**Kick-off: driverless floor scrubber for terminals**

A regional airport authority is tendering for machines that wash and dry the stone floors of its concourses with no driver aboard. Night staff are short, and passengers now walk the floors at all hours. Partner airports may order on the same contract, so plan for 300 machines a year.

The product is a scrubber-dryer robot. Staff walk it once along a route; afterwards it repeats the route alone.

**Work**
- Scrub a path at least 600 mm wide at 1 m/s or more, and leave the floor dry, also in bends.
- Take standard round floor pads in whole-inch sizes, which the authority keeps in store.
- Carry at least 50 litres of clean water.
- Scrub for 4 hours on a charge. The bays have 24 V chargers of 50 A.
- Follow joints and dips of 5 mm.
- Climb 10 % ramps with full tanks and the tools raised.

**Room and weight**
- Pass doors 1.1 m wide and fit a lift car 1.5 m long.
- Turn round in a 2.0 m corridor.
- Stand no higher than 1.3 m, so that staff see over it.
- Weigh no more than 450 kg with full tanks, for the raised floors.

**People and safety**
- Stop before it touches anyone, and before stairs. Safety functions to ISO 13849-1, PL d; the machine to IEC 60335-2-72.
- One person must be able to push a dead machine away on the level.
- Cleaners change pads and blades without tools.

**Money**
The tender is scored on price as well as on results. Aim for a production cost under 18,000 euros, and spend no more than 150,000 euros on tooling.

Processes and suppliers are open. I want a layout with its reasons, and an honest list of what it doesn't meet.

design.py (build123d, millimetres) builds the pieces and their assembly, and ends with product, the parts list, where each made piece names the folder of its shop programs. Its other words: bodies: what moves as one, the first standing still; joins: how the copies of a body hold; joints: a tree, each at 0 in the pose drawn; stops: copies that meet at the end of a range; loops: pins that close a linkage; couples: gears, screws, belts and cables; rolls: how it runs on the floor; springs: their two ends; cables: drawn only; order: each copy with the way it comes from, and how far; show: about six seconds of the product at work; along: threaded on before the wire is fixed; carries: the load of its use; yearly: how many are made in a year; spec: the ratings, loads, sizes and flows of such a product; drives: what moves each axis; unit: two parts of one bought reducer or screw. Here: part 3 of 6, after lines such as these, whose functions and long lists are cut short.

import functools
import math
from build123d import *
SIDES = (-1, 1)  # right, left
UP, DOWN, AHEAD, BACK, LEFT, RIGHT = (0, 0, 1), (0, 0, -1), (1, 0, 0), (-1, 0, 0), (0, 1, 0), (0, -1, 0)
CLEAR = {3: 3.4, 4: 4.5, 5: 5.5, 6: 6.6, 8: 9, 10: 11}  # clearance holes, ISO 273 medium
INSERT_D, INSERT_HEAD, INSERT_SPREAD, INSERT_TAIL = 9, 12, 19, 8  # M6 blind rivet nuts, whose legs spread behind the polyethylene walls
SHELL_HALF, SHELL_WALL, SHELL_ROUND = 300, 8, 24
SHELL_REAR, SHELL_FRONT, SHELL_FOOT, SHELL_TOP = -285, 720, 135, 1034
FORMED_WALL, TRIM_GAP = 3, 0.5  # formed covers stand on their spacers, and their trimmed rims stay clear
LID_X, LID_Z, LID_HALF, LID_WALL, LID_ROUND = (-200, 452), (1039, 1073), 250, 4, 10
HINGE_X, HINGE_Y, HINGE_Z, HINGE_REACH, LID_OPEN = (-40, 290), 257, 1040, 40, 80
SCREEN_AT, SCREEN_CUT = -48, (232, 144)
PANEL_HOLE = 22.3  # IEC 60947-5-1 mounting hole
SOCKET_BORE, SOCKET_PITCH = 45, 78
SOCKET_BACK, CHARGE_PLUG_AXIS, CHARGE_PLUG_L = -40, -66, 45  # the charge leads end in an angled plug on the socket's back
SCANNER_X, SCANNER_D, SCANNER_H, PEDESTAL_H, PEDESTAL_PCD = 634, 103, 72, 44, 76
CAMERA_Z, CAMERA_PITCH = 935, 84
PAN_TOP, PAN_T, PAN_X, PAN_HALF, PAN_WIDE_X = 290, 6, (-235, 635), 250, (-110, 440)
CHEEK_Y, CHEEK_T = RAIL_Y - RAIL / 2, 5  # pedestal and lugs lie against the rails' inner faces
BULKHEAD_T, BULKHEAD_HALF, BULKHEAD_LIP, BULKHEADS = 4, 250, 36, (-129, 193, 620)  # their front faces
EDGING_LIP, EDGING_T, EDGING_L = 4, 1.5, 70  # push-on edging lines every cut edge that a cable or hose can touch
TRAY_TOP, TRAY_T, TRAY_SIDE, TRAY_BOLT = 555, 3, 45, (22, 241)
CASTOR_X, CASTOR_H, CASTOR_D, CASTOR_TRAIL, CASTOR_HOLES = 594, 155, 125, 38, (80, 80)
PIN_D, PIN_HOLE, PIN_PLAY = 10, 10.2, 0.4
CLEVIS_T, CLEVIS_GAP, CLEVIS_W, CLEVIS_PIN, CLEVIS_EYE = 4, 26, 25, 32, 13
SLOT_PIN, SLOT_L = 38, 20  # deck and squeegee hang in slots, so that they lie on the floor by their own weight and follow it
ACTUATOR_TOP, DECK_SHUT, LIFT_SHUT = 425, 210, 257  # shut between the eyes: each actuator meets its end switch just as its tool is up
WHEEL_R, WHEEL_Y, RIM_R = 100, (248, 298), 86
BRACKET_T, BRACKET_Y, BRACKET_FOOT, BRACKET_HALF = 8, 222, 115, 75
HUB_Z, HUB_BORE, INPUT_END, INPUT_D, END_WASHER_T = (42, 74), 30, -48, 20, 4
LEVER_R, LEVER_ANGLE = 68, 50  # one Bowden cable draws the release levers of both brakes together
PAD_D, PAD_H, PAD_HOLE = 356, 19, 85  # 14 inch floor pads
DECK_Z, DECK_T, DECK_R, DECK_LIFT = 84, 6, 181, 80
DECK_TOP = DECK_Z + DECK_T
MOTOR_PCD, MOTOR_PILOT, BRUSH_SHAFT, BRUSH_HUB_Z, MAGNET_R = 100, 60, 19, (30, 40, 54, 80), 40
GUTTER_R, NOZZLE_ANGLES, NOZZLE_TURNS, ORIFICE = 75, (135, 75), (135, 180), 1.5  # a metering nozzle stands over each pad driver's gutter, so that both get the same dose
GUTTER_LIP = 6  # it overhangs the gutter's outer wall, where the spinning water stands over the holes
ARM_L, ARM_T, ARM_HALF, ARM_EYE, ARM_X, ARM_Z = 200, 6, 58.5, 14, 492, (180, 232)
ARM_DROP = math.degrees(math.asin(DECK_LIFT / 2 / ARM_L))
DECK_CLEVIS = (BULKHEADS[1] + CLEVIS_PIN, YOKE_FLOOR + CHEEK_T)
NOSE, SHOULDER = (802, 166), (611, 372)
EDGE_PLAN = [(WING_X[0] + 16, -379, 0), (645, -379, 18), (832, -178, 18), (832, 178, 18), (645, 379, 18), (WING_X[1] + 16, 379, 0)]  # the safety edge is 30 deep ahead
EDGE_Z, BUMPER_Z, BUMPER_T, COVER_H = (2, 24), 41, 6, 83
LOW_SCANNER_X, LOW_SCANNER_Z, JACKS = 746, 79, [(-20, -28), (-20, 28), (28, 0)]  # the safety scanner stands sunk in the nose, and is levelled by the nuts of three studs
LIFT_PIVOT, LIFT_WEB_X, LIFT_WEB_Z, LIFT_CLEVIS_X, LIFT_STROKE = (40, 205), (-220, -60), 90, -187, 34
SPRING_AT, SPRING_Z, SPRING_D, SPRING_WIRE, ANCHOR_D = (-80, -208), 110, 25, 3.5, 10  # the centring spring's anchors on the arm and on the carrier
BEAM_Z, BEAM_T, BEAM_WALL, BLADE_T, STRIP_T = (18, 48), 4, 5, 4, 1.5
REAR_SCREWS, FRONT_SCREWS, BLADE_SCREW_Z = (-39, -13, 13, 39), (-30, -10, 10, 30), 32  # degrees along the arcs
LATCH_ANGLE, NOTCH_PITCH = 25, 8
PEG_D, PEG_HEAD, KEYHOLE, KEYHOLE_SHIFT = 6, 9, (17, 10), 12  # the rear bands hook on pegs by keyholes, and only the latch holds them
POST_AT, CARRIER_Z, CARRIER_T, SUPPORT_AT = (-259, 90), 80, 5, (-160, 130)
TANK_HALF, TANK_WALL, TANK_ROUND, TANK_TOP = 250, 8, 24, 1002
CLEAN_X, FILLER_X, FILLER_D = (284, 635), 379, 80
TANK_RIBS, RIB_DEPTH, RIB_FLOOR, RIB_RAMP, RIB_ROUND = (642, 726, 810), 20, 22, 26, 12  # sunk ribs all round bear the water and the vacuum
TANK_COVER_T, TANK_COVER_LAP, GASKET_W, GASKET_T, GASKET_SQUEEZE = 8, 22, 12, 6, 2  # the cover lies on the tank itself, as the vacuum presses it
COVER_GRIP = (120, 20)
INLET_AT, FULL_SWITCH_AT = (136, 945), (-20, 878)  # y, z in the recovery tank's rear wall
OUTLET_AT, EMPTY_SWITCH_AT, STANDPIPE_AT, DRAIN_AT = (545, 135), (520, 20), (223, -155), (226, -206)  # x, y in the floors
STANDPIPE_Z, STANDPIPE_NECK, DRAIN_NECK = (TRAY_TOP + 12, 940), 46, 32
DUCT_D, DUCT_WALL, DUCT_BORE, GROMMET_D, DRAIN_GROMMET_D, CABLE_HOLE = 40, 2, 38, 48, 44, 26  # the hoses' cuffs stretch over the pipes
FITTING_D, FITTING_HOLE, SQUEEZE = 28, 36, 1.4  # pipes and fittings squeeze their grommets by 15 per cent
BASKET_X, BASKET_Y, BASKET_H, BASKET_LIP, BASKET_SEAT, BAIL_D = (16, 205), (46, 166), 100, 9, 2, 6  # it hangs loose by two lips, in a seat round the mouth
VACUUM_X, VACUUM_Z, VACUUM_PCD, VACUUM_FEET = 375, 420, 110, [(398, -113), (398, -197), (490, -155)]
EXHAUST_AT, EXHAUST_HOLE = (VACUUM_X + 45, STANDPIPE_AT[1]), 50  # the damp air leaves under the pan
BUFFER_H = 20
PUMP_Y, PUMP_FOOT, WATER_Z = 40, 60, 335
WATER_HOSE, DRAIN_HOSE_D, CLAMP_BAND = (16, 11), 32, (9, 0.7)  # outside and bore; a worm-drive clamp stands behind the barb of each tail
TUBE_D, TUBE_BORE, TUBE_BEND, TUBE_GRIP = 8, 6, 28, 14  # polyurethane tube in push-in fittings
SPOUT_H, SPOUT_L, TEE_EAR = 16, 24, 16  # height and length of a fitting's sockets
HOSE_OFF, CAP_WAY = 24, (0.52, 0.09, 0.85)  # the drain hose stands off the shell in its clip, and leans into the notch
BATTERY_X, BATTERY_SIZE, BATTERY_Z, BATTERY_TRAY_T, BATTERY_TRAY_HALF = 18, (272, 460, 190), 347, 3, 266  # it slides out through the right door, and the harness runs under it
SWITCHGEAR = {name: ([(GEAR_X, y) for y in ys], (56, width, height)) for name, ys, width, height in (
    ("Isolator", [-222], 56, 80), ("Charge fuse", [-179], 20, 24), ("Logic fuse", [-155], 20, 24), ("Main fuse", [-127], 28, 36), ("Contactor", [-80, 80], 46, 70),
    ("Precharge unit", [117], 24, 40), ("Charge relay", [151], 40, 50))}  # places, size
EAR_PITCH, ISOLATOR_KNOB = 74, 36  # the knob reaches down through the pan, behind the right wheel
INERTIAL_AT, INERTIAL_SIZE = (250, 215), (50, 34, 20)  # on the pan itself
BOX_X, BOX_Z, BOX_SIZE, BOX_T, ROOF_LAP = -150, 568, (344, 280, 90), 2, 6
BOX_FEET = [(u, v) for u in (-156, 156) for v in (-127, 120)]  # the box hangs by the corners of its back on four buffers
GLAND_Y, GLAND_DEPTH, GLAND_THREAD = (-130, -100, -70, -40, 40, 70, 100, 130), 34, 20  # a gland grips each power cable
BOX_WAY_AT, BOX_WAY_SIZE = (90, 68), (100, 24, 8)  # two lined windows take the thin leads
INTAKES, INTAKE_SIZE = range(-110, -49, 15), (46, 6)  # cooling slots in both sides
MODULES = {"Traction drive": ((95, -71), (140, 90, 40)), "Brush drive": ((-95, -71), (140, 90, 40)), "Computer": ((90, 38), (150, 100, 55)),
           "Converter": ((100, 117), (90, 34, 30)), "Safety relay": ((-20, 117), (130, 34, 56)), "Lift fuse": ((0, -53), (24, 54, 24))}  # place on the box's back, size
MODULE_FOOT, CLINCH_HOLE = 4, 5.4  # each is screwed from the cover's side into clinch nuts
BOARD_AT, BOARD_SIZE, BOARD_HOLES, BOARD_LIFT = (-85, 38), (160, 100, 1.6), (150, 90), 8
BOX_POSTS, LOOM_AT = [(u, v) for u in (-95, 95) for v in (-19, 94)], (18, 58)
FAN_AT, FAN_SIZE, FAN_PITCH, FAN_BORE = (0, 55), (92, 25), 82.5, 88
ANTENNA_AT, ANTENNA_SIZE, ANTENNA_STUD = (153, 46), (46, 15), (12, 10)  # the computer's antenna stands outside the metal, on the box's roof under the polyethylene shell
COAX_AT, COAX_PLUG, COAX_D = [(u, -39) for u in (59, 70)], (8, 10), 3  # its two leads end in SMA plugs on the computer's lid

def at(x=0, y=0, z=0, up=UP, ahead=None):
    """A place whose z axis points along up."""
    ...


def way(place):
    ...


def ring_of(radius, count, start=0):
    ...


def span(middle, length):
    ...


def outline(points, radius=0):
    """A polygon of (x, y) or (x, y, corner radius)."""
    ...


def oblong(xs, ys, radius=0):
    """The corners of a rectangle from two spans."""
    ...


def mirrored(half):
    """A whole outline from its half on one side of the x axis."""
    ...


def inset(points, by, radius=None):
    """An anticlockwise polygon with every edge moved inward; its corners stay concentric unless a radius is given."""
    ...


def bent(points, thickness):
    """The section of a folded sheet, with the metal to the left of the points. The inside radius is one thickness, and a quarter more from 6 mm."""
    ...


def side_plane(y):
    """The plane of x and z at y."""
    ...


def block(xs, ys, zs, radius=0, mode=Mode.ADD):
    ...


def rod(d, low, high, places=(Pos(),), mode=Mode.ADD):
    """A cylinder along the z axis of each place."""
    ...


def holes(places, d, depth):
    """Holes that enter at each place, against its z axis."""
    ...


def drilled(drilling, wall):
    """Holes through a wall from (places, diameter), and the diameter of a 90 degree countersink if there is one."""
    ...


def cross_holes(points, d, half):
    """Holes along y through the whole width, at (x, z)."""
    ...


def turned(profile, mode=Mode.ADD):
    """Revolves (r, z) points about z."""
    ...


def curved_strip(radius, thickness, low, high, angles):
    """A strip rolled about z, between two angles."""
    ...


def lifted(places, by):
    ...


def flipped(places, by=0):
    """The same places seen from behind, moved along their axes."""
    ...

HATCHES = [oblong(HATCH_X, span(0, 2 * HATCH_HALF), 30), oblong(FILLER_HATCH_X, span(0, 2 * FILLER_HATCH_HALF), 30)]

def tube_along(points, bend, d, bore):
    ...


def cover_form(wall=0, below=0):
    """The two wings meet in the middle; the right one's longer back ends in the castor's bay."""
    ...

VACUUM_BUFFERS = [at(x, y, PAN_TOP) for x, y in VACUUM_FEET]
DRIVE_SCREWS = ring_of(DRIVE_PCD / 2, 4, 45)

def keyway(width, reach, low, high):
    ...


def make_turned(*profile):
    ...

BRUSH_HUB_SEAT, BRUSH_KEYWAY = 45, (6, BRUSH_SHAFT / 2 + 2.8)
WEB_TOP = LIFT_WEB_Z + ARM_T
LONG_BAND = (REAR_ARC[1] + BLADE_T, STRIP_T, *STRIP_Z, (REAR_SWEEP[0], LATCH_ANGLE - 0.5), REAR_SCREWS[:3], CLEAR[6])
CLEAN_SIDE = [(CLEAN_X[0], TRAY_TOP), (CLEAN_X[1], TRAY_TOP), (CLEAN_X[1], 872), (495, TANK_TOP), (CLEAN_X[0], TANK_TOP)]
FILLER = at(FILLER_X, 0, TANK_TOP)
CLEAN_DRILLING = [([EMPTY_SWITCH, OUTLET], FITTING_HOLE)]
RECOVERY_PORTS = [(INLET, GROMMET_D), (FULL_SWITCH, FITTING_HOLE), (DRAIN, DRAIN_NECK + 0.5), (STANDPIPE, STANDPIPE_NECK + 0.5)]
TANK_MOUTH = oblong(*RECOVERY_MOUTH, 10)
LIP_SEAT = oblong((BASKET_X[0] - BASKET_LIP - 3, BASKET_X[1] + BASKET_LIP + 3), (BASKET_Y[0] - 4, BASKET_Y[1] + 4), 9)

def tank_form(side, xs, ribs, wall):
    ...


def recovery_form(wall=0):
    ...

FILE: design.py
@functools.cache
def make_recovery_tank():
    with BuildPart() as tank:
        add(recovery_form())
        add(recovery_form(TANK_WALL), mode=Mode.SUBTRACT)
        extrude(Plane.XY.offset(TANK_TOP) * outline(TANK_MOUTH), -TANK_WALL, mode=Mode.SUBTRACT)
        extrude(Plane.XY.offset(TANK_TOP) * outline(LIP_SEAT), -BASKET_SEAT, mode=Mode.SUBTRACT)
        drilled([([place], d) for place, d in RECOVERY_PORTS], TANK_WALL)
    return tank.part


@functools.cache
def clean_form(wall=0):
    return tank_form(CLEAN_SIDE, CLEAN_X, TANK_RIBS[::2], wall)


@functools.cache
def make_clean_tank():
    with BuildPart() as tank:
        add(clean_form())
        add(clean_form(TANK_WALL), mode=Mode.SUBTRACT)
        drilled([*CLEAN_DRILLING, ([FILLER], FILLER_D)], TANK_WALL)
    return tank.part


@functools.cache
def make_tank_cover():
    with BuildPart() as cover:
        extrude(outline(inset(TANK_MOUTH, -TANK_COVER_LAP)), TANK_COVER_T)
    return cover.part


@functools.cache
def make_cover_grip():
    with BuildPart() as grip:
        length, height = COVER_GRIP
        extrude(Plane.YZ * outline([(-length / 2, 0), (length / 2, 0), (length / 2, height, 10), (-length / 2, height, 10)]), TANK_COVER_T / 2, both=True)
    return grip.part


def open_box(xs, ys, height, thickness):
    """A tray on z = 0 with four flanges and open corners, by its outside sizes."""
    short = 3.5 * thickness
    extrude(Plane.YZ.offset(xs[0] + short) * bent([(ys[0], height), (ys[0], 0), (ys[1], 0), (ys[1], height)], thickness), xs[1] - xs[0] - 2 * short)
    extrude(side_plane(ys[1] - short) * bent([(xs[0], height), (xs[0], 0), (xs[1], 0), (xs[1], height)], thickness), ys[1] - ys[0] - 2 * short)


BASKET_TOP = TANK_TOP - BASKET_SEAT  # underside of its lips
BAIL = at(sum(BASKET_X) / 2, BASKET_Y[0], BASKET_TOP - 14, LEFT)


@functools.cache
def make_debris_basket():
    (rear, front), (right, left), floor, short = BASKET_X, BASKET_Y, BASKET_TOP - BASKET_H, 3.5
    with BuildPart() as basket:
        extrude(Plane.YZ.offset(rear + short) * bent([(right, BASKET_TOP - 4), (right, floor), (left, floor), (left, BASKET_TOP - 4)], 1), front - rear - 2 * short)
        section = [(rear - BASKET_LIP, BASKET_TOP), (rear, BASKET_TOP), (rear, floor), (front, floor), (front, BASKET_TOP), (front + BASKET_LIP, BASKET_TOP)]
        extrude(side_plane(left - short) * bent(section, 1), left - right - 2 * short)
        with BuildSketch(Plane.XY.offset(floor)):
            with Locations(((rear + front) / 2, (right + left) / 2)), GridLocations(54, 12, 3, 8):
                SlotOverall(46, 6)
        extrude(amount=1, mode=Mode.SUBTRACT)
        holes([at(rear, *INLET_AT, BACK)], DUCT_D + 4, 1)  # the inlet ends just short of it
        cross_holes([(BAIL.position.X, BAIL.position.Z)], BAIL_D + 0.2, left)
    return basket.part


VACUUM = at(VACUUM_X, STANDPIPE_AT[1], VACUUM_Z, AHEAD)
VACUUM_BOLTS = ring_of(VACUUM_PCD / 2, 3, 90)


@functools.cache
def make_vacuum_bracket():
    foot, y = PAN_TOP + BUFFER_H, STANDPIPE_AT[1]
    with BuildPart() as bracket:
        extrude(side_plane(y) * bent([(VACUUM_X - 3, VACUUM_Z + 72), (VACUUM_X - 3, foot), (VACUUM_FEET[2][0] + 18, foot)], 3), 66, both=True)
        holes([VACUUM, Pos(*EXHAUST_AT, foot + 3)], EXHAUST_HOLE, 3)
        holes([VACUUM * p for p in VACUUM_BOLTS] + lifted(VACUUM_BUFFERS, BUFFER_H + 3), CLEAR[6], 3)
    return bracket.part


# ---- Electronics box; built on its back, z = 0, with y up
def module_holes(width, height, _):
    """One near each end."""
    return [Pos(s * (width / 2 - 6), 0) if width > height else Pos(0, s * (height / 2 - 6)) for s in SIDES]


MODULE_SCREWS = [Pos(u, v) * p for (u, v), size in MODULES.values() for p in module_holes(*size)]
BOARD_POSTS = [Pos(BOARD_AT[0] + u * BOARD_HOLES[0] / 2, BOARD_AT[1] + v * BOARD_HOLES[1] / 2) for u in SIDES for v in SIDES]
COVER_POSTS_AT = [Pos(u, v) for u, v in BOX_POSTS]
FAN_SCREWS = [Pos(FAN_AT[0] + u * FAN_PITCH / 2, FAN_AT[1] + v * FAN_PITCH / 2) for u in SIDES for v in SIDES]
LOOM_SEATS = [at(s * LOOM_AT[0], -BOX_SIZE[1] / 2, LOOM_AT[1], (0, -1, 0)) for s in SIDES]  # the console's socket, then the shell's
BOX_FRONT = BOX_SIZE[2] + 2 * BOX_T
BOX_FOOT_SEATS = [Pos(u, v, BOX_T) for u, v in BOX_FEET]
GLAND_SEATS = [at(-y, -BOX_SIZE[1] / 2, GLAND_DEPTH, (0, -1, 0)) for y in GLAND_Y]
BOX_WAYS = [at(s * BOX_WAY_AT[0], -BOX_SIZE[1] / 2, BOX_WAY_AT[1], (0, -1, 0)) for s in SIDES]
ANTENNA_SEAT = at(ANTENNA_AT[0], BOX_SIZE[1] / 2 + BOX_T, ANTENNA_AT[1], (0, 1, 0))

@functools.cache
def make_electronics_box():
    width, height, depth = BOX_SIZE
    with BuildPart() as box:
        open_box(span(0, width), span(0, height), depth, BOX_T)
        with BuildSketch(*map(Plane, BOX_WAYS)):
            RectangleRounded(*BOX_WAY_SIZE)
        extrude(amount=-BOX_T, mode=Mode.SUBTRACT)
        with BuildSketch(Plane.YZ), Locations(*((v, depth / 2) for v in INTAKES)):
            SlotOverall(*INTAKE_SIZE, rotation=90)
        extrude(amount=width, both=True, mode=Mode.SUBTRACT)
        holes(GLAND_SEATS, GLAND_THREAD + 0.5, BOX_T)
        holes(lifted(MODULE_SCREWS, BOX_T), CLINCH_HOLE, BOX_T)
        holes(lifted(COVER_POSTS_AT, BOX_T), CLEAR[4], BOX_T)
        holes(lifted(BOARD_POSTS, BOX_T), CLEAR[3], BOX_T)
        holes(BOX_FOOT_SEATS, CLEAR[6], BOX_T)
        holes(LOOM_SEATS, PANEL_HOLE, BOX_T)
        holes([ANTENNA_SEAT], ANTENNA_STUD[0] + 1, 2 * BOX_T)
    return box.part


@functools.cache
def make_box_cover():
    half, top = BOX_SIZE[0] / 2 + BOX_T + 0.5, BOX_FRONT
    with BuildPart() as cover:
        extrude(Plane.XZ * bent([(half, top - 18), (half, top), (-half, top), (-half, top - 18)], BOX_T), BOX_SIZE[1] / 2 - 0.5, both=True)
        holes([Pos(*FAN_AT, top)], FAN_BORE, BOX_T)
        holes(lifted(COVER_POSTS_AT + FAN_SCREWS, top), CLEAR[4], BOX_T)
    return cover.part


@functools.cache
def make_box_roof():
    """It sheds drips past the box's corners and the cover's joint."""
    with BuildPart() as roof:
        extrude(side_plane(BOX_SIZE[1] / 2 + BOX_T) * outline(oblong(span(0, BOX_SIZE[0] + 2 * ROOF_LAP), (-ROOF_LAP, BOX_FRONT + ROOF_LAP), 4)), BOX_T)
        holes([ANTENNA_SEAT], ANTENNA_STUD[0] + 1, BOX_T)
    return roof.part


@functools.cache
def make_controller_board():
    with BuildPart() as board:
        with BuildSketch():
            Rectangle(*BOARD_SIZE[:2])
            with GridLocations(*BOARD_HOLES, 2, 2):
                Circle(1.6, mode=Mode.SUBTRACT)
        extrude(amount=BOARD_SIZE[2])
    return board.part


# ---- Standard parts
def shank(d, length):
    return [(0, -length), (d / 2 - 0.5, -length), (d / 2, 0.5 - length), (d / 2, 0)]


def hex_socket(across, low, high):
    with BuildSketch(Plane.XY.offset(low)) as socket:
        RegularPolygon(across / 2, 6, major_radius=False)
    extrude(socket.sketch, high - low, mode=Mode.SUBTRACT)


@functools.cache
def make_screw(standard, d, length):
    with BuildPart() as screw:
        if standard == "ISO4762":
            head, key = {3: (5.5, 2.5), 4: (7, 3), 6: (10, 5), 8: (13, 6)}[d]
            turned([*shank(d, length), (head / 2, 0), (head / 2, 0.9 * d), (head / 2 - 0.1 * d, d), (0, d)])
            hex_socket(key, 0.45 * d, d)
        elif standard == "ISO7380":
            head, high, key = {3: (5.7, 1.65, 2), 4: (7.6, 2.2, 2.5), 5: (9.5, 2.75, 3), 6: (10.5, 3.3, 4), 8: (14, 4.4, 5)}[d]
            turned([*shank(d, length), (head / 2, 0), (head / 2, 0.15 * high), (0.42 * head, 0.62 * high, 0.3 * d), (0.26 * head, high), (0, high)])
            hex_socket(key, 0.35 * high, high)
        elif standard == "ISO10642":
            turned([*shank(d, length)[:3], (d / 2, -0.62 * d), (1.12 * d, 0), (0, 0)])
            hex_socket(2 * d / 3, -0.4 * d, 0)
        else:
            turned([*shank(d, length), (0, 0)])
            hex_socket(d / 2, -0.5 * d, 0)
    return screw.part


@functools.cache
def make_ring(bore, d, height, low=0):
    """A washer, spacer, bearing ring, seal, magnet or round nut."""
    with BuildPart() as ring:
        turned(oblong((bore / 2, d / 2), (low, low + height)))
    return ring.part


@functools.cache
def make_nut(d, across, height):
    with BuildPart() as nut:
        with BuildSketch():
            RegularPolygon(across / 2, 6, major_radius=False)
            Circle(d / 2, mode=Mode.SUBTRACT)
        extrude(amount=height)
    return nut.part


@functools.cache
def make_weld_nut(d, across, height):
    with BuildPart() as nut:
        with BuildSketch():
            RectangleRounded(across, across, 1)
            Circle(d / 2, mode=Mode.SUBTRACT)
        extrude(amount=height)
    return nut.part


@functools.cache
def make_clip(bore, d, thickness, gap):
    """A circlip or E-clip as it sits in its groove, open toward -y."""
    with BuildPart() as clip:
        turned(oblong((bore / 2, d / 2), (0, thickness)))
        block(span(0, gap), (-d, 0), (0, thickness), mode=Mode.SUBTRACT)
    return clip.part


@functools.cache
def make_shaft_circlip(groove_d, back, lug, gap):
    """DIN 471, 1.2 thick, as it sits in its groove: it thins toward its two lugs."""
    inner, across = groove_d / 2, gap / 2 + 2
    with BuildPart() as clip:
        with BuildSketch():
            with Locations((0, 0.2 * back)):
                Circle(inner + 0.8 * back)
            with Locations(*((s * across, -0.6 * inner) for s in SIDES)):
                Rectangle(4, inner + lug, align=(Align.CENTER, Align.MAX))
            Circle(inner + lug, mode=Mode.INTERSECT)
            Circle(inner, mode=Mode.SUBTRACT)
            Rectangle(gap, inner + 2 * lug, align=(Align.CENTER, Align.MAX), mode=Mode.SUBTRACT)
            with Locations(*((s * across, -math.sqrt((inner + lug - 2) ** 2 - across**2)) for s in SIDES)):
                Circle(1, mode=Mode.SUBTRACT)  # for the pliers
        extrude(amount=1.2)
    return clip.part


@functools.cache
def make_key(width, height, length):
    with BuildPart() as key:
        with BuildSketch():
            SlotOverall(length, width)
        extrude(amount=height)
    return key.part


def make_insert(wall):
    r, end = INSERT_D / 2 - 0.05, -wall - INSERT_TAIL
    return make_turned((3, end), (r, end), (r, -wall - 2), (INSERT_SPREAD / 2, -wall - 2), (INSERT_SPREAD / 2, -wall), (r, -wall), (r, r - INSERT_HEAD / 2), (INSERT_HEAD / 2, 0), (3.5, 0), (3.5, -wall - 1), (3, -wall - 1))


def make_blade_peg():
    """A shoulder screw, built on its shoulder."""
    grip = BLADE_T + STRIP_T + 0.5
    with BuildPart() as peg:
        turned([*shank(5, BEAM_WALL), (PEG_D / 2, 0), (PEG_D / 2, grip), (PEG_HEAD / 2, grip), (PEG_HEAD / 2, grip + 1.5), (PEG_HEAD / 2 - 0.5, grip + 2), (0, grip + 2)])
        hex_socket(3, grip - 1, grip + 2)
    return peg.part


def make_thumb_screw():
    """A collar stands its knurled head off the curved band."""
    return make_turned(*shank(5, 12), (4.75, 0), (4.75, 2), (10, 2), (10, 7.5), (9.5, 8), (0, 8))


def make_spring_anchor(height):
    """The spring's hook lies in its groove, at that height."""
    r = ANCHOR_D / 2
    with BuildPart() as anchor:
        turned([*shank(8, CARRIER_T), (r, 0), (r, height - 2.5), (r - 1.5, height - 2), (r - 1.5, height + 2), (r, height + 2.5), (r, height + 12), (0, height + 12)])
        hex_socket(5, height + 7, height + 12)
    return anchor.part


def make_bush():
    return make_turned((5, 1), (5, -6), (5.7, -6), (6, -5.2), (6, 0), (9, 0), (9, 1))


def make_buffer():
    return make_turned((3, 0), (10, 0), (10, BUFFER_H), (3, BUFFER_H), (3, BUFFER_H - 8), (0, BUFFER_H - 8), (0, 8), (3, 8))


def make_grommet(bore, wall, hole=GROMMET_D):
    lip = hole / 2 + 3
    barb = hole / 2 + 2  # the tapered lip goes through the hole
    return make_turned((bore / 2, 3), (lip, 3), (lip, 0), (hole / 2, 0), (hole / 2, -wall), (barb, -wall), (barb, -wall - 1), (hole / 2, -wall - 3), (bore / 2, -wall - 3))


@functools.cache
def make_edging_ring(size, wall):
    """Round a window in a wall that lies under z = 0."""
    rim = oblong(span(0, size[0]), span(0, size[1]), size[2])
    with BuildPart() as ring:
        extrude(outline(rim), -wall)
        for z in (0, -wall - EDGING_T):
            extrude(Plane.XY.offset(z) * outline(inset(rim, -EDGING_LIP)), EDGING_T)
        extrude(outline(inset(rim, EDGING_T)), wall + EDGING_T, both=True, mode=Mode.SUBTRACT)
    return ring.part


@functools.cache
def make_edging_strip(wall):
    """Along x, on the edge of a wall that lies under z = 0."""
    with BuildPart() as strip:
        block(span(0, EDGING_L), span(0, wall + 2 * EDGING_T), (-2 * EDGING_LIP, EDGING_T))
        fillet(strip.edges().filter_by(Axis.X).group_by(Axis.Z)[-1], EDGING_T)
        block(span(0, EDGING_L), span(0, wall), (-2 * EDGING_LIP, 0), mode=Mode.SUBTRACT)
    return strip.part


@functools.cache
def make_cable_gland():
    with BuildPart() as gland:
        add(make_nut(13, 24, 5))
        turned([(6.5, -10), (GLAND_THREAD / 2, -10), (GLAND_THREAD / 2, 5), (11, 5), (11, 24, 4), (6.5, 24)])
    return gland.part


def make_clinch_nut():
    """Its shank is pressed into the sheet under z = 0."""
    r = CLINCH_HOLE / 2
    return make_turned((2, -0.9), (r, -0.9), (r, 0), (3.95, 0), (3.95, 2), (2, 2))


@functools.cache
def make_hose_clamp(d):
    """Round z, drawn a little closer than the hose; its worm lies at +x, with the head toward -y."""
    (width, thickness), r = CLAMP_BAND, d / 2 - 0.1
    worm = at(r + 5, 0, 0, RIGHT)
    with BuildPart() as clamp:
        rod(2 * (r + thickness), -width / 2, width / 2)
        block((r - 1, r + 5), (-7, 7), span(0, width + 1))
        rod(9, -7, 9, [worm])
        add(worm * Pos(0, 0, 9) * make_nut(2, 7, 5))
        rod(2 * r, -width, width, mode=Mode.SUBTRACT)
    return clamp.part


COVER_POST_H = COVER_H - FORMED_WALL


@functools.cache
def make_cover_standoff():
    with BuildPart() as standoff:
        add(make_nut(6, 10, COVER_POST_H))
        rod(6, -BUMPER_T, COVER_POST_H - 14)
    return standoff.part


@functools.cache
def make_box_standoff():
    with BuildPart() as standoff:
        add(make_nut(4, 7, BOX_SIZE[2]))
        rod(4, 10, BOX_SIZE[2] - 10)
    return standoff.part


@functools.cache
def make_star_knob():
    with BuildPart() as knob:
        with BuildSketch(Plane.XY.offset(13)):
            Circle(20)
            with PolarLocations(24, 7):
                Circle(7.5, mode=Mode.SUBTRACT)
        extrude(amount=13)
        turned([*shank(8, 20), (7, 0), (8, 13), (0, 13)])
    return knob.part


# ---- Bought drives
GEARBOX_Z, MOTOR_Z, BRAKE_Z, ENCODER_Z = (-76, -BRACKET_T), (-158, -76), (-188, -158), (-206, -188)
MOTOR_PLUG = (55, 0, -110)


@functools.cache
def make_wheel_gearbox():
    low, high = GEARBOX_Z
    with BuildPart() as gearbox:
        turned([(18.1, low), (45, low), (45, high - 22), (52, high - 20), (52, high), (21.95, high), (21.95, high + 2.7), (18.1, high + 2.7)])
        holes(lifted(DRIVE_SCREWS, high), 8, 16)
    return gearbox.part


@functools.cache
def make_gearbox_output():
    with BuildPart() as output:
        turned([(0, GEARBOX_Z[0] + 14.2), (6.2, GEARBOX_Z[0] + 14.2), (6.2, GEARBOX_Z[0] + 0.1), (18, GEARBOX_Z[0] + 0.1), (18, -10.1), (INPUT_D / 2 + 0.6, -10.1), (INPUT_D / 2, -10.7), (INPUT_D / 2, INPUT_END - 2), (0, INPUT_END - 2)])
        keyway(6, INPUT_D / 2 + 2.8, INPUT_END, -10)
    return output.part


@functools.cache
def make_wheel_stator():
    low, high = MOTOR_Z
    with BuildPart() as stator:
        block(span(0, 80), span(0, 80), MOTOR_Z, 12)
        turned([(0, low), (6.05, low), (6.05, low + 8), (24, low + 8), (24, high - 8), (6.05, high - 8), (6.05, high), (0, high)], Mode.SUBTRACT)
        rod(20, -16, 0, [at(*MOTOR_PLUG, AHEAD)])
    return stator.part


def make_wheel_rotor():
    low, high = MOTOR_Z
    return make_turned((0, ENCODER_Z[1] - 8), (6, ENCODER_Z[1] - 8), (6, low + 8.2), (23.5, low + 8.2), (23.5, high - 8.2), (6, high - 8.2), (6, high + 14), (0, high + 14))


LEVER_Z = BRAKE_Z[0] + 6


@functools.cache
def make_wheel_brake():
    with BuildPart() as brake:
        add(make_ring(12.4, 76, BRAKE_Z[1] - BRAKE_Z[0], BRAKE_Z[0]))
        block((30, LEVER_R + 9), span(0, 18), span(LEVER_Z, 5), 4)  # release lever
        holes([Pos(LEVER_R, 0, LEVER_Z + 2.5)], 6, 5)
    return brake.part


def make_wheel_encoder():
    low, high = ENCODER_Z
    return make_turned((0, low), (27, low), (29, low + 2), (29, high), (6.5, high), (6.5, high - 10), (0, high - 10))


BRUSH_MOTOR_H, BRUSH_KEY_Z = 190, 63


@functools.cache
def make_brush_motor():
    top = DECK_TOP + BRUSH_MOTOR_H
    with BuildPart() as motor:
        turned([(12.55, DECK_Z + 1), (MOTOR_PILOT / 2, DECK_Z + 1), (MOTOR_PILOT / 2, DECK_TOP), (58, DECK_TOP), (58, DECK_TOP + 18), (52, DECK_TOP + 22), (52, DECK_TOP + 62), (48, DECK_TOP + 64),
                (48, top - 28), (50, top - 28), (50, top - 5), (45, top), (0, top), (0, DECK_TOP + 50), (20.1, DECK_TOP + 50), (20.1, DECK_TOP + 10), (12.55, DECK_TOP + 10)])
        rod(18, top, top + 10)  # cable gland
        holes(flipped(ring_of(MOTOR_PCD / 2, 4), DECK_TOP), 8, 15)
    return motor.part


@functools.cache
def make_brush_shaft():
    end, r = BRUSH_HUB_SEAT + 1, BRUSH_SHAFT / 2 - 0.01
    with BuildPart() as shaft:
        turned([(0, end), (r - 1, end), (r, end + 1), (r, BRUSH_HUB_Z[3]), (12.5, BRUSH_HUB_Z[3]), (12.5, DECK_TOP + 10.1), (20, DECK_TOP + 10.1), (20, DECK_TOP + 49.9), (0, DECK_TOP + 49.9)])
        with BuildSketch(Plane((BRUSH_SHAFT / 2 - 3.5, 0, BRUSH_KEY_Z), x_dir=UP, z_dir=AHEAD)):
            SlotOverall(25, 6)
        extrude(amount=6, mode=Mode.SUBTRACT)
        holes([at(0, 0, end, DOWN)], 8, 20)
    return shaft.part


@functools.cache
def make_pad_driver():
    """A boss on its underside centres the pad."""
    top, gutter, boss = BRUSH_HUB_Z[1] - 3, GUTTER_R, PAD_HOLE / 2
    wall = gutter + 14
    lip = wall - GUTTER_LIP
    with BuildPart() as driver:
        turned([(20.2, 9), (boss - 2, 9), (boss, 11), (boss, PAD_H), (PAD_D / 2 - 2, PAD_H), (PAD_D / 2 - 2, top - 14), (PAD_D / 2 - 40, top),
                (lip, top), (lip, top - 2), (wall, top - 2), (wall, top - 8), (gutter - 10, top - 8), (gutter - 14, top), (20.2, top)])
        holes(lifted(ring_of(lip, 8), top - 8), 10, top)
        holes(lifted(ring_of(MAGNET_R, 3), top), 10, 8)
    return driver.part


@functools.cache
def make_clutch_plate():
    with BuildPart() as plate:
        add(make_ring(40.4, 110, 3, BRUSH_HUB_Z[1] - 3))
        holes(lifted(ring_of(MAGNET_R, 3), BRUSH_HUB_Z[1]), 8.4, 3)
    return plate.part


ACTUATOR_LEAD = (-42, 0, 8)


@functools.cache
def make_actuator_housing(shut):
    """The rear eye is the origin, the rod points along z and the motor lies at -x."""
    with BuildPart() as housing:
        block((-66, 24), span(0, 48), (20, 52), 22)
        extrude(Plane.XZ * outline([(-12, -12, 11.5), (12, -12, 11.5), (12, 21), (-12, 21)]), 12.7, both=True)
        rod(36, 52, shut - 24)
        rod(42, 52, 125, [Pos(ACTUATOR_LEAD[0], 0)])
        rod(12, ACTUATOR_LEAD[2], 20, [Pos(ACTUATOR_LEAD[0], 0)])
        rod(25.2, 50, shut, mode=Mode.SUBTRACT)
        cross_holes([(0, 0)], PIN_HOLE, 13)
    return housing.part


@functools.cache
def make_actuator_rod(shut):
    """Its eye is the origin."""
    with BuildPart() as ram:
        turned([(0, 52 - shut), (12.5, 52 - shut), (12.5, 10), (10.5, 12), (0, 12)])
        cross_holes([(0, 0)], PIN_HOLE, 13)
    return ram.part


# Castors: wheel, tread, height, trail, hub, axle, sheet, race, depth of the fork's crown under the seat
FRONT_CASTOR, SUPPORT_CASTOR = (CASTOR_D, 37, CASTOR_H, CASTOR_TRAIL, 44, 10, 3, 64, 14), (50, 18, 70, 22, 22, 6, 2, 36, 9)


def king_pin(sizes):
    *_, sheet, race, crown = sizes
    turned([(0, -crown - sheet - 2.2), (8, -crown - sheet - 2.2), (8, -crown - sheet - 0.2), (6, -crown - sheet - 0.2), (6, -crown / 2), (0.46 * race, -crown / 2), (0.42 * race, 0), (0, 0)])


@functools.cache
def make_castor_plate():
    with BuildPart() as plate:
        block(span(0, 100), span(0, 100), (-3, 0), 7)
        king_pin(FRONT_CASTOR)
        with GridLocations(*CASTOR_HOLES, 2, 2):
            Hole(CLEAR[8] / 2)
    return plate.part


@functools.cache
def make_castor_stem():
    with BuildPart() as stem:
        king_pin(SUPPORT_CASTOR)
        rod(10, 0, 35)
    return stem.part


@functools.cache
def make_castor_fork(sizes):
    d, _, height, trail, hub, axle, sheet, race, crown = sizes
    half, z = hub / 2 + sheet, d / 2 - height
    with BuildPart() as fork:
        extrude(Plane.YZ * bent([(half, -height), (half, -crown), (-half, -crown), (-half, -height)], sheet), d, both=True)
        side = [(race / 2, -crown), (-race / 2, -crown), (-trail - 1.5 * axle, z - 1.3 * axle, axle), (1.3 * axle - trail, z - 1.3 * axle, axle), (race / 2, -crown - 3 * sheet)]
        extrude(Plane.XZ * outline(side), half, both=True, mode=Mode.INTERSECT)
        rod(race, -crown, -crown / 2 - 0.1)
        rod(12.2, -crown - sheet, 0, mode=Mode.SUBTRACT)
        rod(axle, -half - 2, half + 2, [at(-trail, 0, z, (0, 1, 0))])
    return fork.part


def make_castor_wheel(sizes):
    d, tread, _, _, hub, axle, *_ = sizes
    half = [(axle / 2 + 0.1, hub / 2 - 0.2), (axle + 1, hub / 2 - 0.2), (axle + 2, 0.2 * tread), (0.33 * d, 0.2 * tread), (0.38 * d, tread / 2), (d / 2, tread / 2, 0.16 * tread)]
    return make_turned(*mirrored(half))


# ---- Bought fittings of the body
def make_panel_body(thread, collar, rise, depth):
    """The threaded body of a lamp, button or sensor; its collar seats on z = 0."""
    return make_turned((0, -depth), (thread / 2 - 1, -depth), (thread / 2, 1 - depth), (thread / 2, 0), (collar / 2, 0), (collar / 2, rise - 1), (collar / 2 - 1, rise), (0, rise))


def make_dome(d, low, high, edge):
    return make_turned((0, low), (d / 2, low), (d / 2, high, edge), (0, high))


def make_stop_head():
    return make_turned((0, 11), (9, 11), (9, 20), (20, 20, 1.5), (20, 39, 9), (0, 39))


@functools.cache
def make_contact_block():
    with BuildPart() as contacts:
        block(span(0, 29), span(0, 29), (-19, -13), 2)
        with GridLocations(10, 0, 2, 1), Locations((0, 0, -33)):
            Box(9.7, 38, 28)
    return contacts.part


@functools.cache
def make_key_lock():
    with BuildPart() as lock:
        rod(19, 9, 12)
        extrude(Plane.YZ * outline([(-4, 12), (4, 12), (4, 20), (11, 24, 3), (11, 42, 6), (-11, 42, 6), (-11, 24, 3), (-4, 20)]), 1.1, both=True)
    return lock.part


@functools.cache
def make_screen():
    with BuildPart() as screen:
        block(span(0, SCREEN_CUT[0] + 20), span(0, SCREEN_CUT[1] + 20), (0, 3), 6)
        block(span(0, SCREEN_CUT[0] - 1), span(0, SCREEN_CUT[1] - 1), (-22, 0), 4)
        block(span(0, 217), span(0, 136), (2.6, 3), 1, Mode.SUBTRACT)
    return screen.part


@functools.cache
def make_charging_socket():
    with BuildPart() as socket:
        block(span(0, 100), span(0, 104), (0, 6), 8)
        block(span(0, 62), span(0, 76), (6, 18), 10)  # sprung flap
        rod(SOCKET_BORE - 1, SOCKET_BACK, 0)
        rod(36, SOCKET_BACK - 12, SOCKET_BACK)  # takes the plug's coupling ring
        holes([Pos(s * SOCKET_PITCH / 2, 0, 6) for s in SIDES], CLEAR[6], 6)
    return socket.part


@functools.cache
def make_charge_plug():
    """Built on the socket's seat; its leads leave toward -y."""
    with BuildPart() as plug:
        turned([(18, SOCKET_BACK), (22, SOCKET_BACK), (22, SOCKET_BACK - 14), (19, SOCKET_BACK - 16), (19, CHARGE_PLUG_AXIS - 14, 6), (0, CHARGE_PLUG_AXIS - 14), (0, SOCKET_BACK - 12), (18, SOCKET_BACK - 12)])
        extrude(Plane.XZ * outline(oblong(span(0, 34), span(CHARGE_PLUG_AXIS, 16), 7)), CHARGE_PLUG_L)
    return plug.part


def make_scanner():
    r = SCANNER_D / 2
    return make_turned((0, -16), (28, -16), (28.95, -15), (28.95, 0), (r, 0), (r, 18), (r - 1.5, 19), (r - 1.5, SCANNER_H - 15), (r, SCANNER_H - 14), (r, SCANNER_H, 4), (0, SCANNER_H))


@functools.cache
def make_depth_camera():
    seats = [Pos(s * CAMERA_PITCH / 2, 0, 22) for s in SIDES]
    with BuildPart() as camera:
        block(span(0, 104), span(0, 30), (0, 22), 10)
        holes([Pos(x, 0, 22) for x in (-24, 0, 24)], 12, 1.5)
        holes(seats, CLEAR[6], 22)
        holes(seats, 11.5, 16)
    return camera.part


@functools.cache
def make_low_scanner():
    with BuildPart() as scanner:
        block(span(0, 80), span(0, 80), (0, 52), 8)
        turned([(0, 52), (36, 52), (31, 95, 4), (0, 95)])
        holes(flipped([Pos(*p) for p in JACKS]), 6, 8)
    return scanner.part


@functools.cache
def make_release_handle():
    with BuildPart() as handle:
        rod(10, 6, 24)
        block(span(0, 14), span(0, 56), (16, 28), 6)
        rod(18, 14, 30)  # lock barrel
        block(span(0, 2), span(0, 8), (22, 30), mode=Mode.SUBTRACT)
    return handle.part


RELEASE_SWITCH = (span(0, 24), (-36, 12), (-28, -14))


@functools.cache
def make_release_switch():
    """It sits on the body behind the nut, and the handle's stem forces its contacts open."""
    with BuildPart() as switch:
        block(*RELEASE_SWITCH, 3)
        rod(16, *RELEASE_SWITCH[2], mode=Mode.SUBTRACT)
    return switch.part


@functools.cache
def make_safety_edge():
    """Built on the cover's rim."""
    with BuildPart() as edge:
        extrude(Plane.XY.offset(EDGE_Z[0]) * outline(EDGE_PLAN), EDGE_Z[1] - EDGE_Z[0])
        block((480, SHOULDER[0]), span(0, 2 * SHOULDER[1] - 20), EDGE_Z, mode=Mode.SUBTRACT)
        add(cover_form(), mode=Mode.SUBTRACT)
    return edge.part


HINGE_LOW, HINGE_HIGH = SHELL_TOP - HINGE_Z, LID_Z[0] - HINGE_Z
ALONG_X = [at(up=AHEAD)]


@functools.cache
def make_hinge_fixed():
    with BuildPart() as leaf:
        block((-58, -0.2), (-HINGE_REACH - 12, 0), (HINGE_LOW, HINGE_HIGH - 0.3))
        rod(11.8, -58, -0.2, ALONG_X)
        rod(6, -1, 59, ALONG_X)
        rod(10, 58.2, 61, ALONG_X)
        block((-12, -0.2), (0, 12), (HINGE_LOW, -1.5))
        block((-1, 20), (6.5, 12), (HINGE_LOW, -1.5))  # stop
        holes([Pos(u, -HINGE_REACH, HINGE_HIGH) for u in (-45, -17)], 6, 6)
    return leaf.part


@functools.cache
def make_hinge_moving():
    with BuildPart() as leaf:
        block((0, 58), (-HINGE_REACH - 12, 0), (HINGE_LOW + 0.3, HINGE_HIGH))
        rod(11.8, 0, 58, ALONG_X)
        with Locations(Rot(LID_OPEN, 0, 0) * Pos(10, 6, 0)):
            Box(20, 10, 3)  # meets the stop
        rod(6, 0, 58, ALONG_X, Mode.SUBTRACT)
        seats = [at(u, -HINGE_REACH, HINGE_LOW + 0.3, DOWN) for u in (17, 45)]
        with Locations(*seats):
            CounterSinkHole(CLEAR[6] / 2, 6.72, 6, 90)
    return leaf.part


@functools.cache
def make_hose_clip():
    with BuildPart() as clip:
        rod(38, -9, 9, [at(0, 0, HOSE_OFF, AHEAD)])
        block(span(0, 18), span(0, 16), (0, 10))
        rod(32, -10, 10, [at(0, 0, HOSE_OFF, AHEAD)], Mode.SUBTRACT)
        block(span(0, 20), span(0, 27), (HOSE_OFF, 2 * HOSE_OFF), mode=Mode.SUBTRACT)
        holes([Pos(0, 0, 12)], CLEAR[6], 12)
        holes([Pos(0, 0, 12)], 11.5, 8)
    return clip.part


@functools.cache
def make_band_latch():
    radius, z = LONG_BAND[0] + STRIP_T, BLADE_SCREW_Z - 2
    with BuildPart() as latch:
        curved_strip(radius, 2, z - 10, z + 10, (LATCH_ANGLE - 6, LATCH_ANGLE - 1))
        curved_strip(radius + 2, 9, z - 8, z + 8, (LATCH_ANGLE - 6.5, LATCH_ANGLE - 2))  # lever
        curved_strip(radius + 4, 3, z - 9, z + 9, (LATCH_ANGLE - 3, LATCH_ANGLE + 1.8))  # loop
    return latch.part


@functools.cache
def make_latch_keeper():
    radius, z = LONG_BAND[0] + STRIP_T, BLADE_SCREW_Z - 2
    with BuildPart() as keeper:
        curved_strip(radius, 2, z - 8, z + 8, (LATCH_ANGLE + 1, LATCH_ANGLE + 3))
        curved_strip(radius + 2, 2, z - 5, z + 5, (LATCH_ANGLE + 1, LATCH_ANGLE + 1.6))
    return keeper.part


# ---- Bought plumbing and electrics
@functools.cache
def make_hose(points, bend, d, bore):
    with BuildPart() as hose:
        tube_along(points, bend, d, bore)
    return hose.part


def push_in(places):
    """Sockets for the tube along the z axis of each place, and the passages to them."""
    rod(13, 0, SPOUT_L, places)
    rod(TUBE_D - 0.1, SPOUT_L - TUBE_GRIP, SPOUT_L, places, Mode.SUBTRACT)
    rod(5, -1, SPOUT_L, places, Mode.SUBTRACT)


@functools.cache
def make_bulkhead_elbow(stem, length, outlet, outlet_l):
    """Its socket looks along x, and its stem ends in an orifice or a second socket."""
    r = stem / 2
    with BuildPart() as elbow:
        turned([(0, -length), (r - 0.7, -length), (r, 0.7 - length), (r, 0), (r + 3, 0), (r + 3, 4), (7.5, 4), (7.5, SPOUT_H + 8, 3), (0, SPOUT_H + 8)])
        push_in([at(0, 0, SPOUT_H, AHEAD)])
        rod(TUBE_BORE, outlet_l - length, SPOUT_H + 4, mode=Mode.SUBTRACT)
        rod(outlet, -length, outlet_l - length, mode=Mode.SUBTRACT)
    return elbow.part


@functools.cache
def make_water_tee():
    with BuildPart() as tee:
        block((-8, 8), (-8, 8), (0, SPOUT_H + 8), 2)
        block((-8, TEE_EAR + 8), (-8, 8), (0, 4), 2)
        push_in([at(0, 0, SPOUT_H, heading) for heading in (BACK, LEFT, RIGHT)])
        rod(TUBE_BORE, SPOUT_H - 4, SPOUT_H + 4, mode=Mode.SUBTRACT)
        holes([Pos(TEE_EAR, 0, 4)], CLEAR[6], 4)
    return tee.part


def barb(d, tip):
    """The last 8 of a hose tail's outline, up to its tip."""
    return [(d / 2, tip - 8), (d / 2 + 0.8, tip - 8), (d / 2 + 0.8, tip - 6), (d / 2 - 0.5, tip)]


def hose_tail(place, low, tip):
    """A barbed 12 mm tail along the z axis of a place."""
    revolve(place * (Plane.XZ * outline([(0, low), (6, low), *barb(12, tip), (0, tip)])), Axis(place.position, way(place)))


# A tank fitting from its nose to its flange, z = 0 on the tank's outside: the barb catches behind the grommet
FITTING_NOSE = -TANK_WALL - 9
FITTING_NECK = [(FITTING_D / 2 + step, z) for step, z in ((-2, FITTING_NOSE), (1, -TANK_WALL - 4), (1, -TANK_WALL - 3), (0, -TANK_WALL - 3), (0, 3), (5, 3))]
COCK_L, COCK_TAIL, COCK_THREAD, STRAINER_L = 50, at(0, 0, 30, RIGHT), 21, 72


def make_drain_connector():
    """Its thin flange lies on the floor inside; a nut draws it down from below."""
    r = DRAIN_NECK / 2
    return make_turned((10.5, 1 - TANK_WALL), (14, -TANK_WALL - 1.5), (18, -TANK_WALL - 1.5), (20, -TANK_WALL), (r, -TANK_WALL), (r, 12), (12.5, 12), *barb(25, 40), *barb(25, 48), (10.5, 48))


def make_standpipe_foot():
    r, seat = STANDPIPE_NECK / 2, TRAY_TOP - STANDPIPE_Z[0]
    return make_turned((17, seat), (DUCT_D / 2 + 0.1, seat), (DUCT_D / 2 + 0.1, seat - 30), (24, seat - 30), (24, seat), (27, seat), (27, -TANK_WALL), (r, -TANK_WALL), (r, 12), (DUCT_D / 2, 12),
                       (DUCT_D / 2, 44), (DUCT_D / 2 - 1, 46), (17, 46))


@functools.cache
def make_tank_cock():
    """Drawn open to the strainer, and shut to its side tail."""
    with BuildPart() as cock:
        turned([(5, FITTING_NOSE), *FITTING_NECK, (19, 12), (17, 14), (17, COCK_L), (COCK_THREAD / 2, COCK_L), (COCK_THREAD / 2, COCK_L - 11), (5, COCK_L - 11)])
        hose_tail(COCK_TAIL, 12, 45)
        rod(8, 20, 45, [COCK_TAIL], Mode.SUBTRACT)
        rod(14, 12, 28, [at(0, 0, COCK_TAIL.position.Z, BACK)])
        block((-30, -24), (-8, 45), span(COCK_TAIL.position.Z, 14), 2)  # lever
    return cock.part


BOWL = at(0, 0, 25, BACK)


@functools.cache
def make_strainer():
    with BuildPart() as strainer:
        turned([(5, -10), (COCK_THREAD / 2, -10), (COCK_THREAD / 2, 0), (17, 0), (17, 50), (6, 50), *barb(12, STRAINER_L), (4, STRAINER_L), (4, 44), (12, 42), (12, 8), (5, 6)])
        rod(30, 10, 24, [BOWL])
        rod(22, 0, 24, [BOWL], Mode.SUBTRACT)
    return strainer.part


def make_strainer_bowl():
    return make_turned((11, 24), (20, 24), (20, 85, 8), (0, 85), (0, 82), (17, 82), (17, 28), (11, 28))


def make_level_switch():
    return make_turned((0, -60), (10, -58), (10, -22), (6, -20), (6, FITTING_NOSE), *FITTING_NECK, (19, 8), (5, 8), (5, 14), (0, 14))


@functools.cache
def make_filler_cap():
    r = FILLER_D / 2
    with BuildPart() as cap:
        turned([(0, 3), (r - 4, 3), (r - 4, -16), (r - 1, -16), (r + 1, -12), (r + 1, 0), (r + 11, 0), (r + 11, 6), (0, 6)])
        block(span(0, FILLER_D), span(0, 14), (6, 24), 6)
        holes([Pos(0, 25, 6)], 3, 4)  # breather
    return cap.part


@functools.cache
def make_tank_gasket():
    """Built on the cover's underside."""
    with BuildPart() as gasket:
        extrude(outline(inset(TANK_MOUTH, -TANK_COVER_LAP)), -GASKET_T)
        extrude(outline(inset(TANK_MOUTH, GASKET_W - TANK_COVER_LAP)), -GASKET_T, mode=Mode.SUBTRACT)
    return gasket.part


@functools.cache
def make_hatch_seal(k, vent=0):
    """An edge seal that grips the rim of a hatch: the lid rests on its bead, and its bulb reaches down to the tank."""
    rim, under = HATCHES[k], SHELL_TOP - SHELL_WALL
    with BuildPart() as seal:
        extrude(Plane.XY.offset(SHELL_TOP) * outline(inset(rim, -4)), LID_Z[0] - SHELL_TOP + 1.5)
        extrude(Plane.XY.offset(under) * outline(rim), SHELL_WALL)
        extrude(Plane.XY.offset(under) * outline(inset(rim, -7)), TANK_TOP - under - 2)
        extrude(Plane.XY.offset(under) * outline(inset(rim, 3)), 40, both=True, mode=Mode.SUBTRACT)
        if vent:
            block(span(rim[1][0], vent), span(0, vent), (SHELL_TOP, LID_Z[1]), mode=Mode.SUBTRACT)
    return seal.part


def make_drain_cap():
    return make_turned((16.5, 0), (20, 0), (22, 3), (22, 55), (19, 58), (0, 58), (0, 16), (15.4, 16), (15.4, 3))


FLOAT_Y, FLOAT_BALL, FLOAT_FLOOR = 66, 63, -134  # the ball rests 70 under its seat, out of the air stream


@functools.cache
def make_float_valve():
    """Built on the standpipe's top. The ball rises in an open cage and shuts the seat above it."""
    cage = [Pos(0, FLOAT_Y)]
    with BuildPart() as valve:
        block(span(0, 48), (-24, FLOAT_Y + 26), (-4, 30), 23)
        rod(47, -18, 0)
        rod(76, -6, 0, cage)
        rod(5, FLOAT_FLOOR, -6, [cage[0] * p for p in ring_of(FLOAT_BALL / 2 + 3.5, 4, 45)])
        rod(76, FLOAT_FLOOR - 3, FLOAT_FLOOR, cage)
        block(span(0, 40), (-18, FLOAT_Y + 18), (2, 27), 17, Mode.SUBTRACT)
        rod(DUCT_D + 0.2, -18, 0, mode=Mode.SUBTRACT)
        rod(34, -8, 4, [Pos(), *cage], Mode.SUBTRACT)
    return valve.part

@functools.cache
def make_float_ball():
    with BuildPart() as ball:
        Sphere(FLOAT_BALL / 2)
    return ball.part


@functools.cache
def make_vacuum_motor():
    with BuildPart() as motor:
        turned([(17, -40), (19, -40), (DUCT_D / 2, -38), (DUCT_D / 2, 0), (68, 0), (72, 5), (72, 80), (66, 86), (48, 86), (48, 165), (40, 175), (0, 175), (0, 70), (62, 70), (62, 20), (17, 20)])
        horn = [at(0, 0, EXHAUST_AT[0] - VACUUM_X, (0, -1, 0))]
        rod(DUCT_D, 62, 100, horn)
        rod(34, 50, 100, horn, Mode.SUBTRACT)
        holes(flipped(VACUUM_BOLTS), 6, 12)
    return motor.part


VALVE_COIL, VALVE_OUTLET, PUMP_INLET = Pos(-68, 0, 58), at(-76, 6, 0, LEFT), 60


@functools.cache
def make_solution_pump():
    """Built on the axis of its ports."""
    floor = PAN_TOP - WATER_Z
    with BuildPart() as pump:
        block(span(0, 76), span(0, 50), (-32, 32), 8)
        rod(58, 25, 110, [at(up=(0, 1, 0))])
        block(span(0, EAR_PITCH + 16), span(PUMP_FOOT, 50), (floor, floor + 5), 6)
        block(span(0, 30), span(PUMP_FOOT, 50), (floor, -20))
        rod(12, -60, 0, ALONG_X)
        hose_tail(*ALONG_X, 0, PUMP_INLET)
        rod(8, -60, PUMP_INLET, ALONG_X, Mode.SUBTRACT)
        holes([Pos(s * EAR_PITCH / 2, PUMP_FOOT, floor + 5) for s in SIDES], CLEAR[6], 5)
    return pump.part


@functools.cache
def make_solution_valve():
    """Built on the pump's axis, with its outlet to the side."""
    with BuildPart() as valve:
        block((-88, -48), span(0, 32), (-16, 16), 4)
        rod(30, -42, 0, [VALVE_COIL])
        push_in([VALVE_OUTLET])
        rod(5, -6, 0, [VALVE_OUTLET], Mode.SUBTRACT)
        rod(12, -62, -48, ALONG_X, Mode.SUBTRACT)
        rod(8, -80, -60, ALONG_X, Mode.SUBTRACT)
    return valve.part


PLUG_X, PLUG_Y, PLUG_Z = (-120, -60), (-BATTERY_SIZE[1] / 2 - 42, -BATTERY_SIZE[1] / 2), (115, 170)


@functools.cache
def make_battery():
    length, width, height = BATTERY_SIZE
    with BuildPart() as battery:
        block(span(0, length), span(0, width), (0, height), 10)
        fillet(battery.edges().group_by(Axis.Z)[-1], 6)
        block(PLUG_X, PLUG_Y, PLUG_Z, 4)  # keyed plug in its socket
        for s in SIDES:
            extrude(side_plane(s * width / 2) * outline(oblong(span(0, 110), (110, 140), 12)), 25, both=True, mode=Mode.SUBTRACT)  # grips
    return battery.part


def eared_case(length, width, height):
    block(span(0, length), span(0, width), (0, height), 5)
    block(span(0, EAR_PITCH + 16), span(0, 20), (0, 5), 5)
    holes([Pos(s * EAR_PITCH / 2, 0, 5) for s in SIDES], CLEAR[6], 5)


@functools.cache
def make_inertial_unit():
    with BuildPart() as unit:
        eared_case(*INERTIAL_SIZE)
    return unit.part


@functools.cache
def make_switchgear(name):
    length, width, height = SWITCHGEAR[name][1]
    with BuildPart() as unit:
        eared_case(length, width, height)
        rod(16, height, height + 12, [Pos(s * 17, 0) for s in SIDES])  # studs under their boots
        if name == "Isolator":
            rod(ISOLATOR_KNOB, -12, 0)
            block(span(0, ISOLATOR_KNOB - 2), span(0, 10), (-30, -12), 4)
    return unit.part


@functools.cache
def make_module(name):
    width, height, depth = MODULES[name][1]
    with BuildPart() as unit:
        block(span(0, width), span(0, height), (0, depth), 3)
        if height > 60:
            with Locations((0, 8, depth)), GridLocations(12, 0, width // 12 - 2, 1):
                Box(7, height - 30, 16, mode=Mode.SUBTRACT)  # fins
        seats = lifted(module_holes(width, height, depth), MODULE_FOOT)
        rod(14, 0, depth, seats, Mode.SUBTRACT)
        holes(seats, CLEAR[4], MODULE_FOOT)
        if name == "Computer":
            rod(COAX_PLUG[0], depth, depth + COAX_PLUG[1], [Pos(*p) for p in COAX_AT])  # SMA for 4G, reverse SMA for Wi-Fi, with the plugs on them
    return unit.part


def make_antenna():
    """Its gasket seats on z = 0, and its leads leave through the hollow stud."""
    (d, height), (stud_d, length), bore = ANTENNA_SIZE, ANTENNA_STUD, COAX_D + 1
    return make_turned((0, 0), (bore, 0), (bore, -length), (stud_d / 2 - 0.8, -length), (stud_d / 2, 0.8 - length), (stud_d / 2, 0), (d / 2, 0), (d / 2, height, 8), (0, height))


@functools.cache
def make_box_fan():
    side, depth = FAN_SIZE
    with BuildPart() as fan:
        block(span(0, side), span(0, side), (0, depth), 4)
        rod(FAN_BORE, 0, depth, mode=Mode.SUBTRACT)
        rod(37, 2, depth)
        with Locations((0, 0, depth - 1)), PolarLocations(0, 2, 45, 180):
            Box(FAN_BORE + 2, 4, 2)
        for r in (24, 31, 38):
            turned(oblong((r - 1, r + 1), (depth - 2, depth)))  # finger guard
        holes(flipped([Pos(-FAN_AT[0], -FAN_AT[1]) * p for p in FAN_SCREWS]), 4, 9)
    return fan.part


def make_loom_socket():
    return make_turned((0, -18), (11, -18), (11, 0), (14, 0), (14, 3), (11, 3), (11, 15), (0, 15))


LOOM_PLUG_L = 58


def make_loom_plug():
    return make_turned((11, 3), (14, 3), (14, 22), (11, 24), (11, LOOM_PLUG_L - 8), (8, LOOM_PLUG_L), (0, LOOM_PLUG_L), (0, 15), (11, 15))


# ---- Where every copy stands; where there are two, the right one comes first
def each(places, *inner):
    return [place * p for place in places for p in inner]


def across(x, z, half):
    """The place of a pin's head on the left of a fork."""
    return at(x, half, z, (0, 1, 0))


def strut(low, high, motor):
    """The places of an actuator's housing and rod between two pins at (x, z); its motor lies toward motor * x."""
    down = (Vector(low[0], 0, low[1]) - Vector(high[0], 0, high[1])).normalized()
    return [Location(Plane((x, 0, z), x_dir=Vector(down.Z, 0, -down.X) * motor, z_dir=down)) for x, z in (high, low)]


HOME = Pos()
AXLES = [at(0, s * BRACKET_Y, WHEEL_R, (0, s, 0), UP) for s in SIDES]
ARMS = [Pos(ARM_X, 0, z) * Rot(0, -ARM_DROP, 0) for z in ARM_Z]
FRAME_GRIP, DECK_GRIP, CLEVIS_GRIP = 2 * CHEEK_Y, 2 * ARM_HALF + 0.4, CLEVIS_GAP + 2 * CLEVIS_T
DECK_EYES = (DECK_CLEVIS[0], DECK_CLEVIS[1] + SLOT_PIN), (DECK_CLEVIS[0], ACTUATOR_TOP)
LIFT_EYES = (LIFT_CLEVIS_X, WEB_TOP + SLOT_PIN), (BULKHEADS[0] - BULKHEAD_T - CLEVIS_PIN, ACTUATOR_TOP)
STRUTS = [strut(*DECK_EYES, 1), strut(*LIFT_EYES, -1)]
FRAME_PINS = [across(x, z, CHEEK_Y) for x, z in (*((ARM_X, z) for z in ARM_Z), LIFT_PIVOT)]
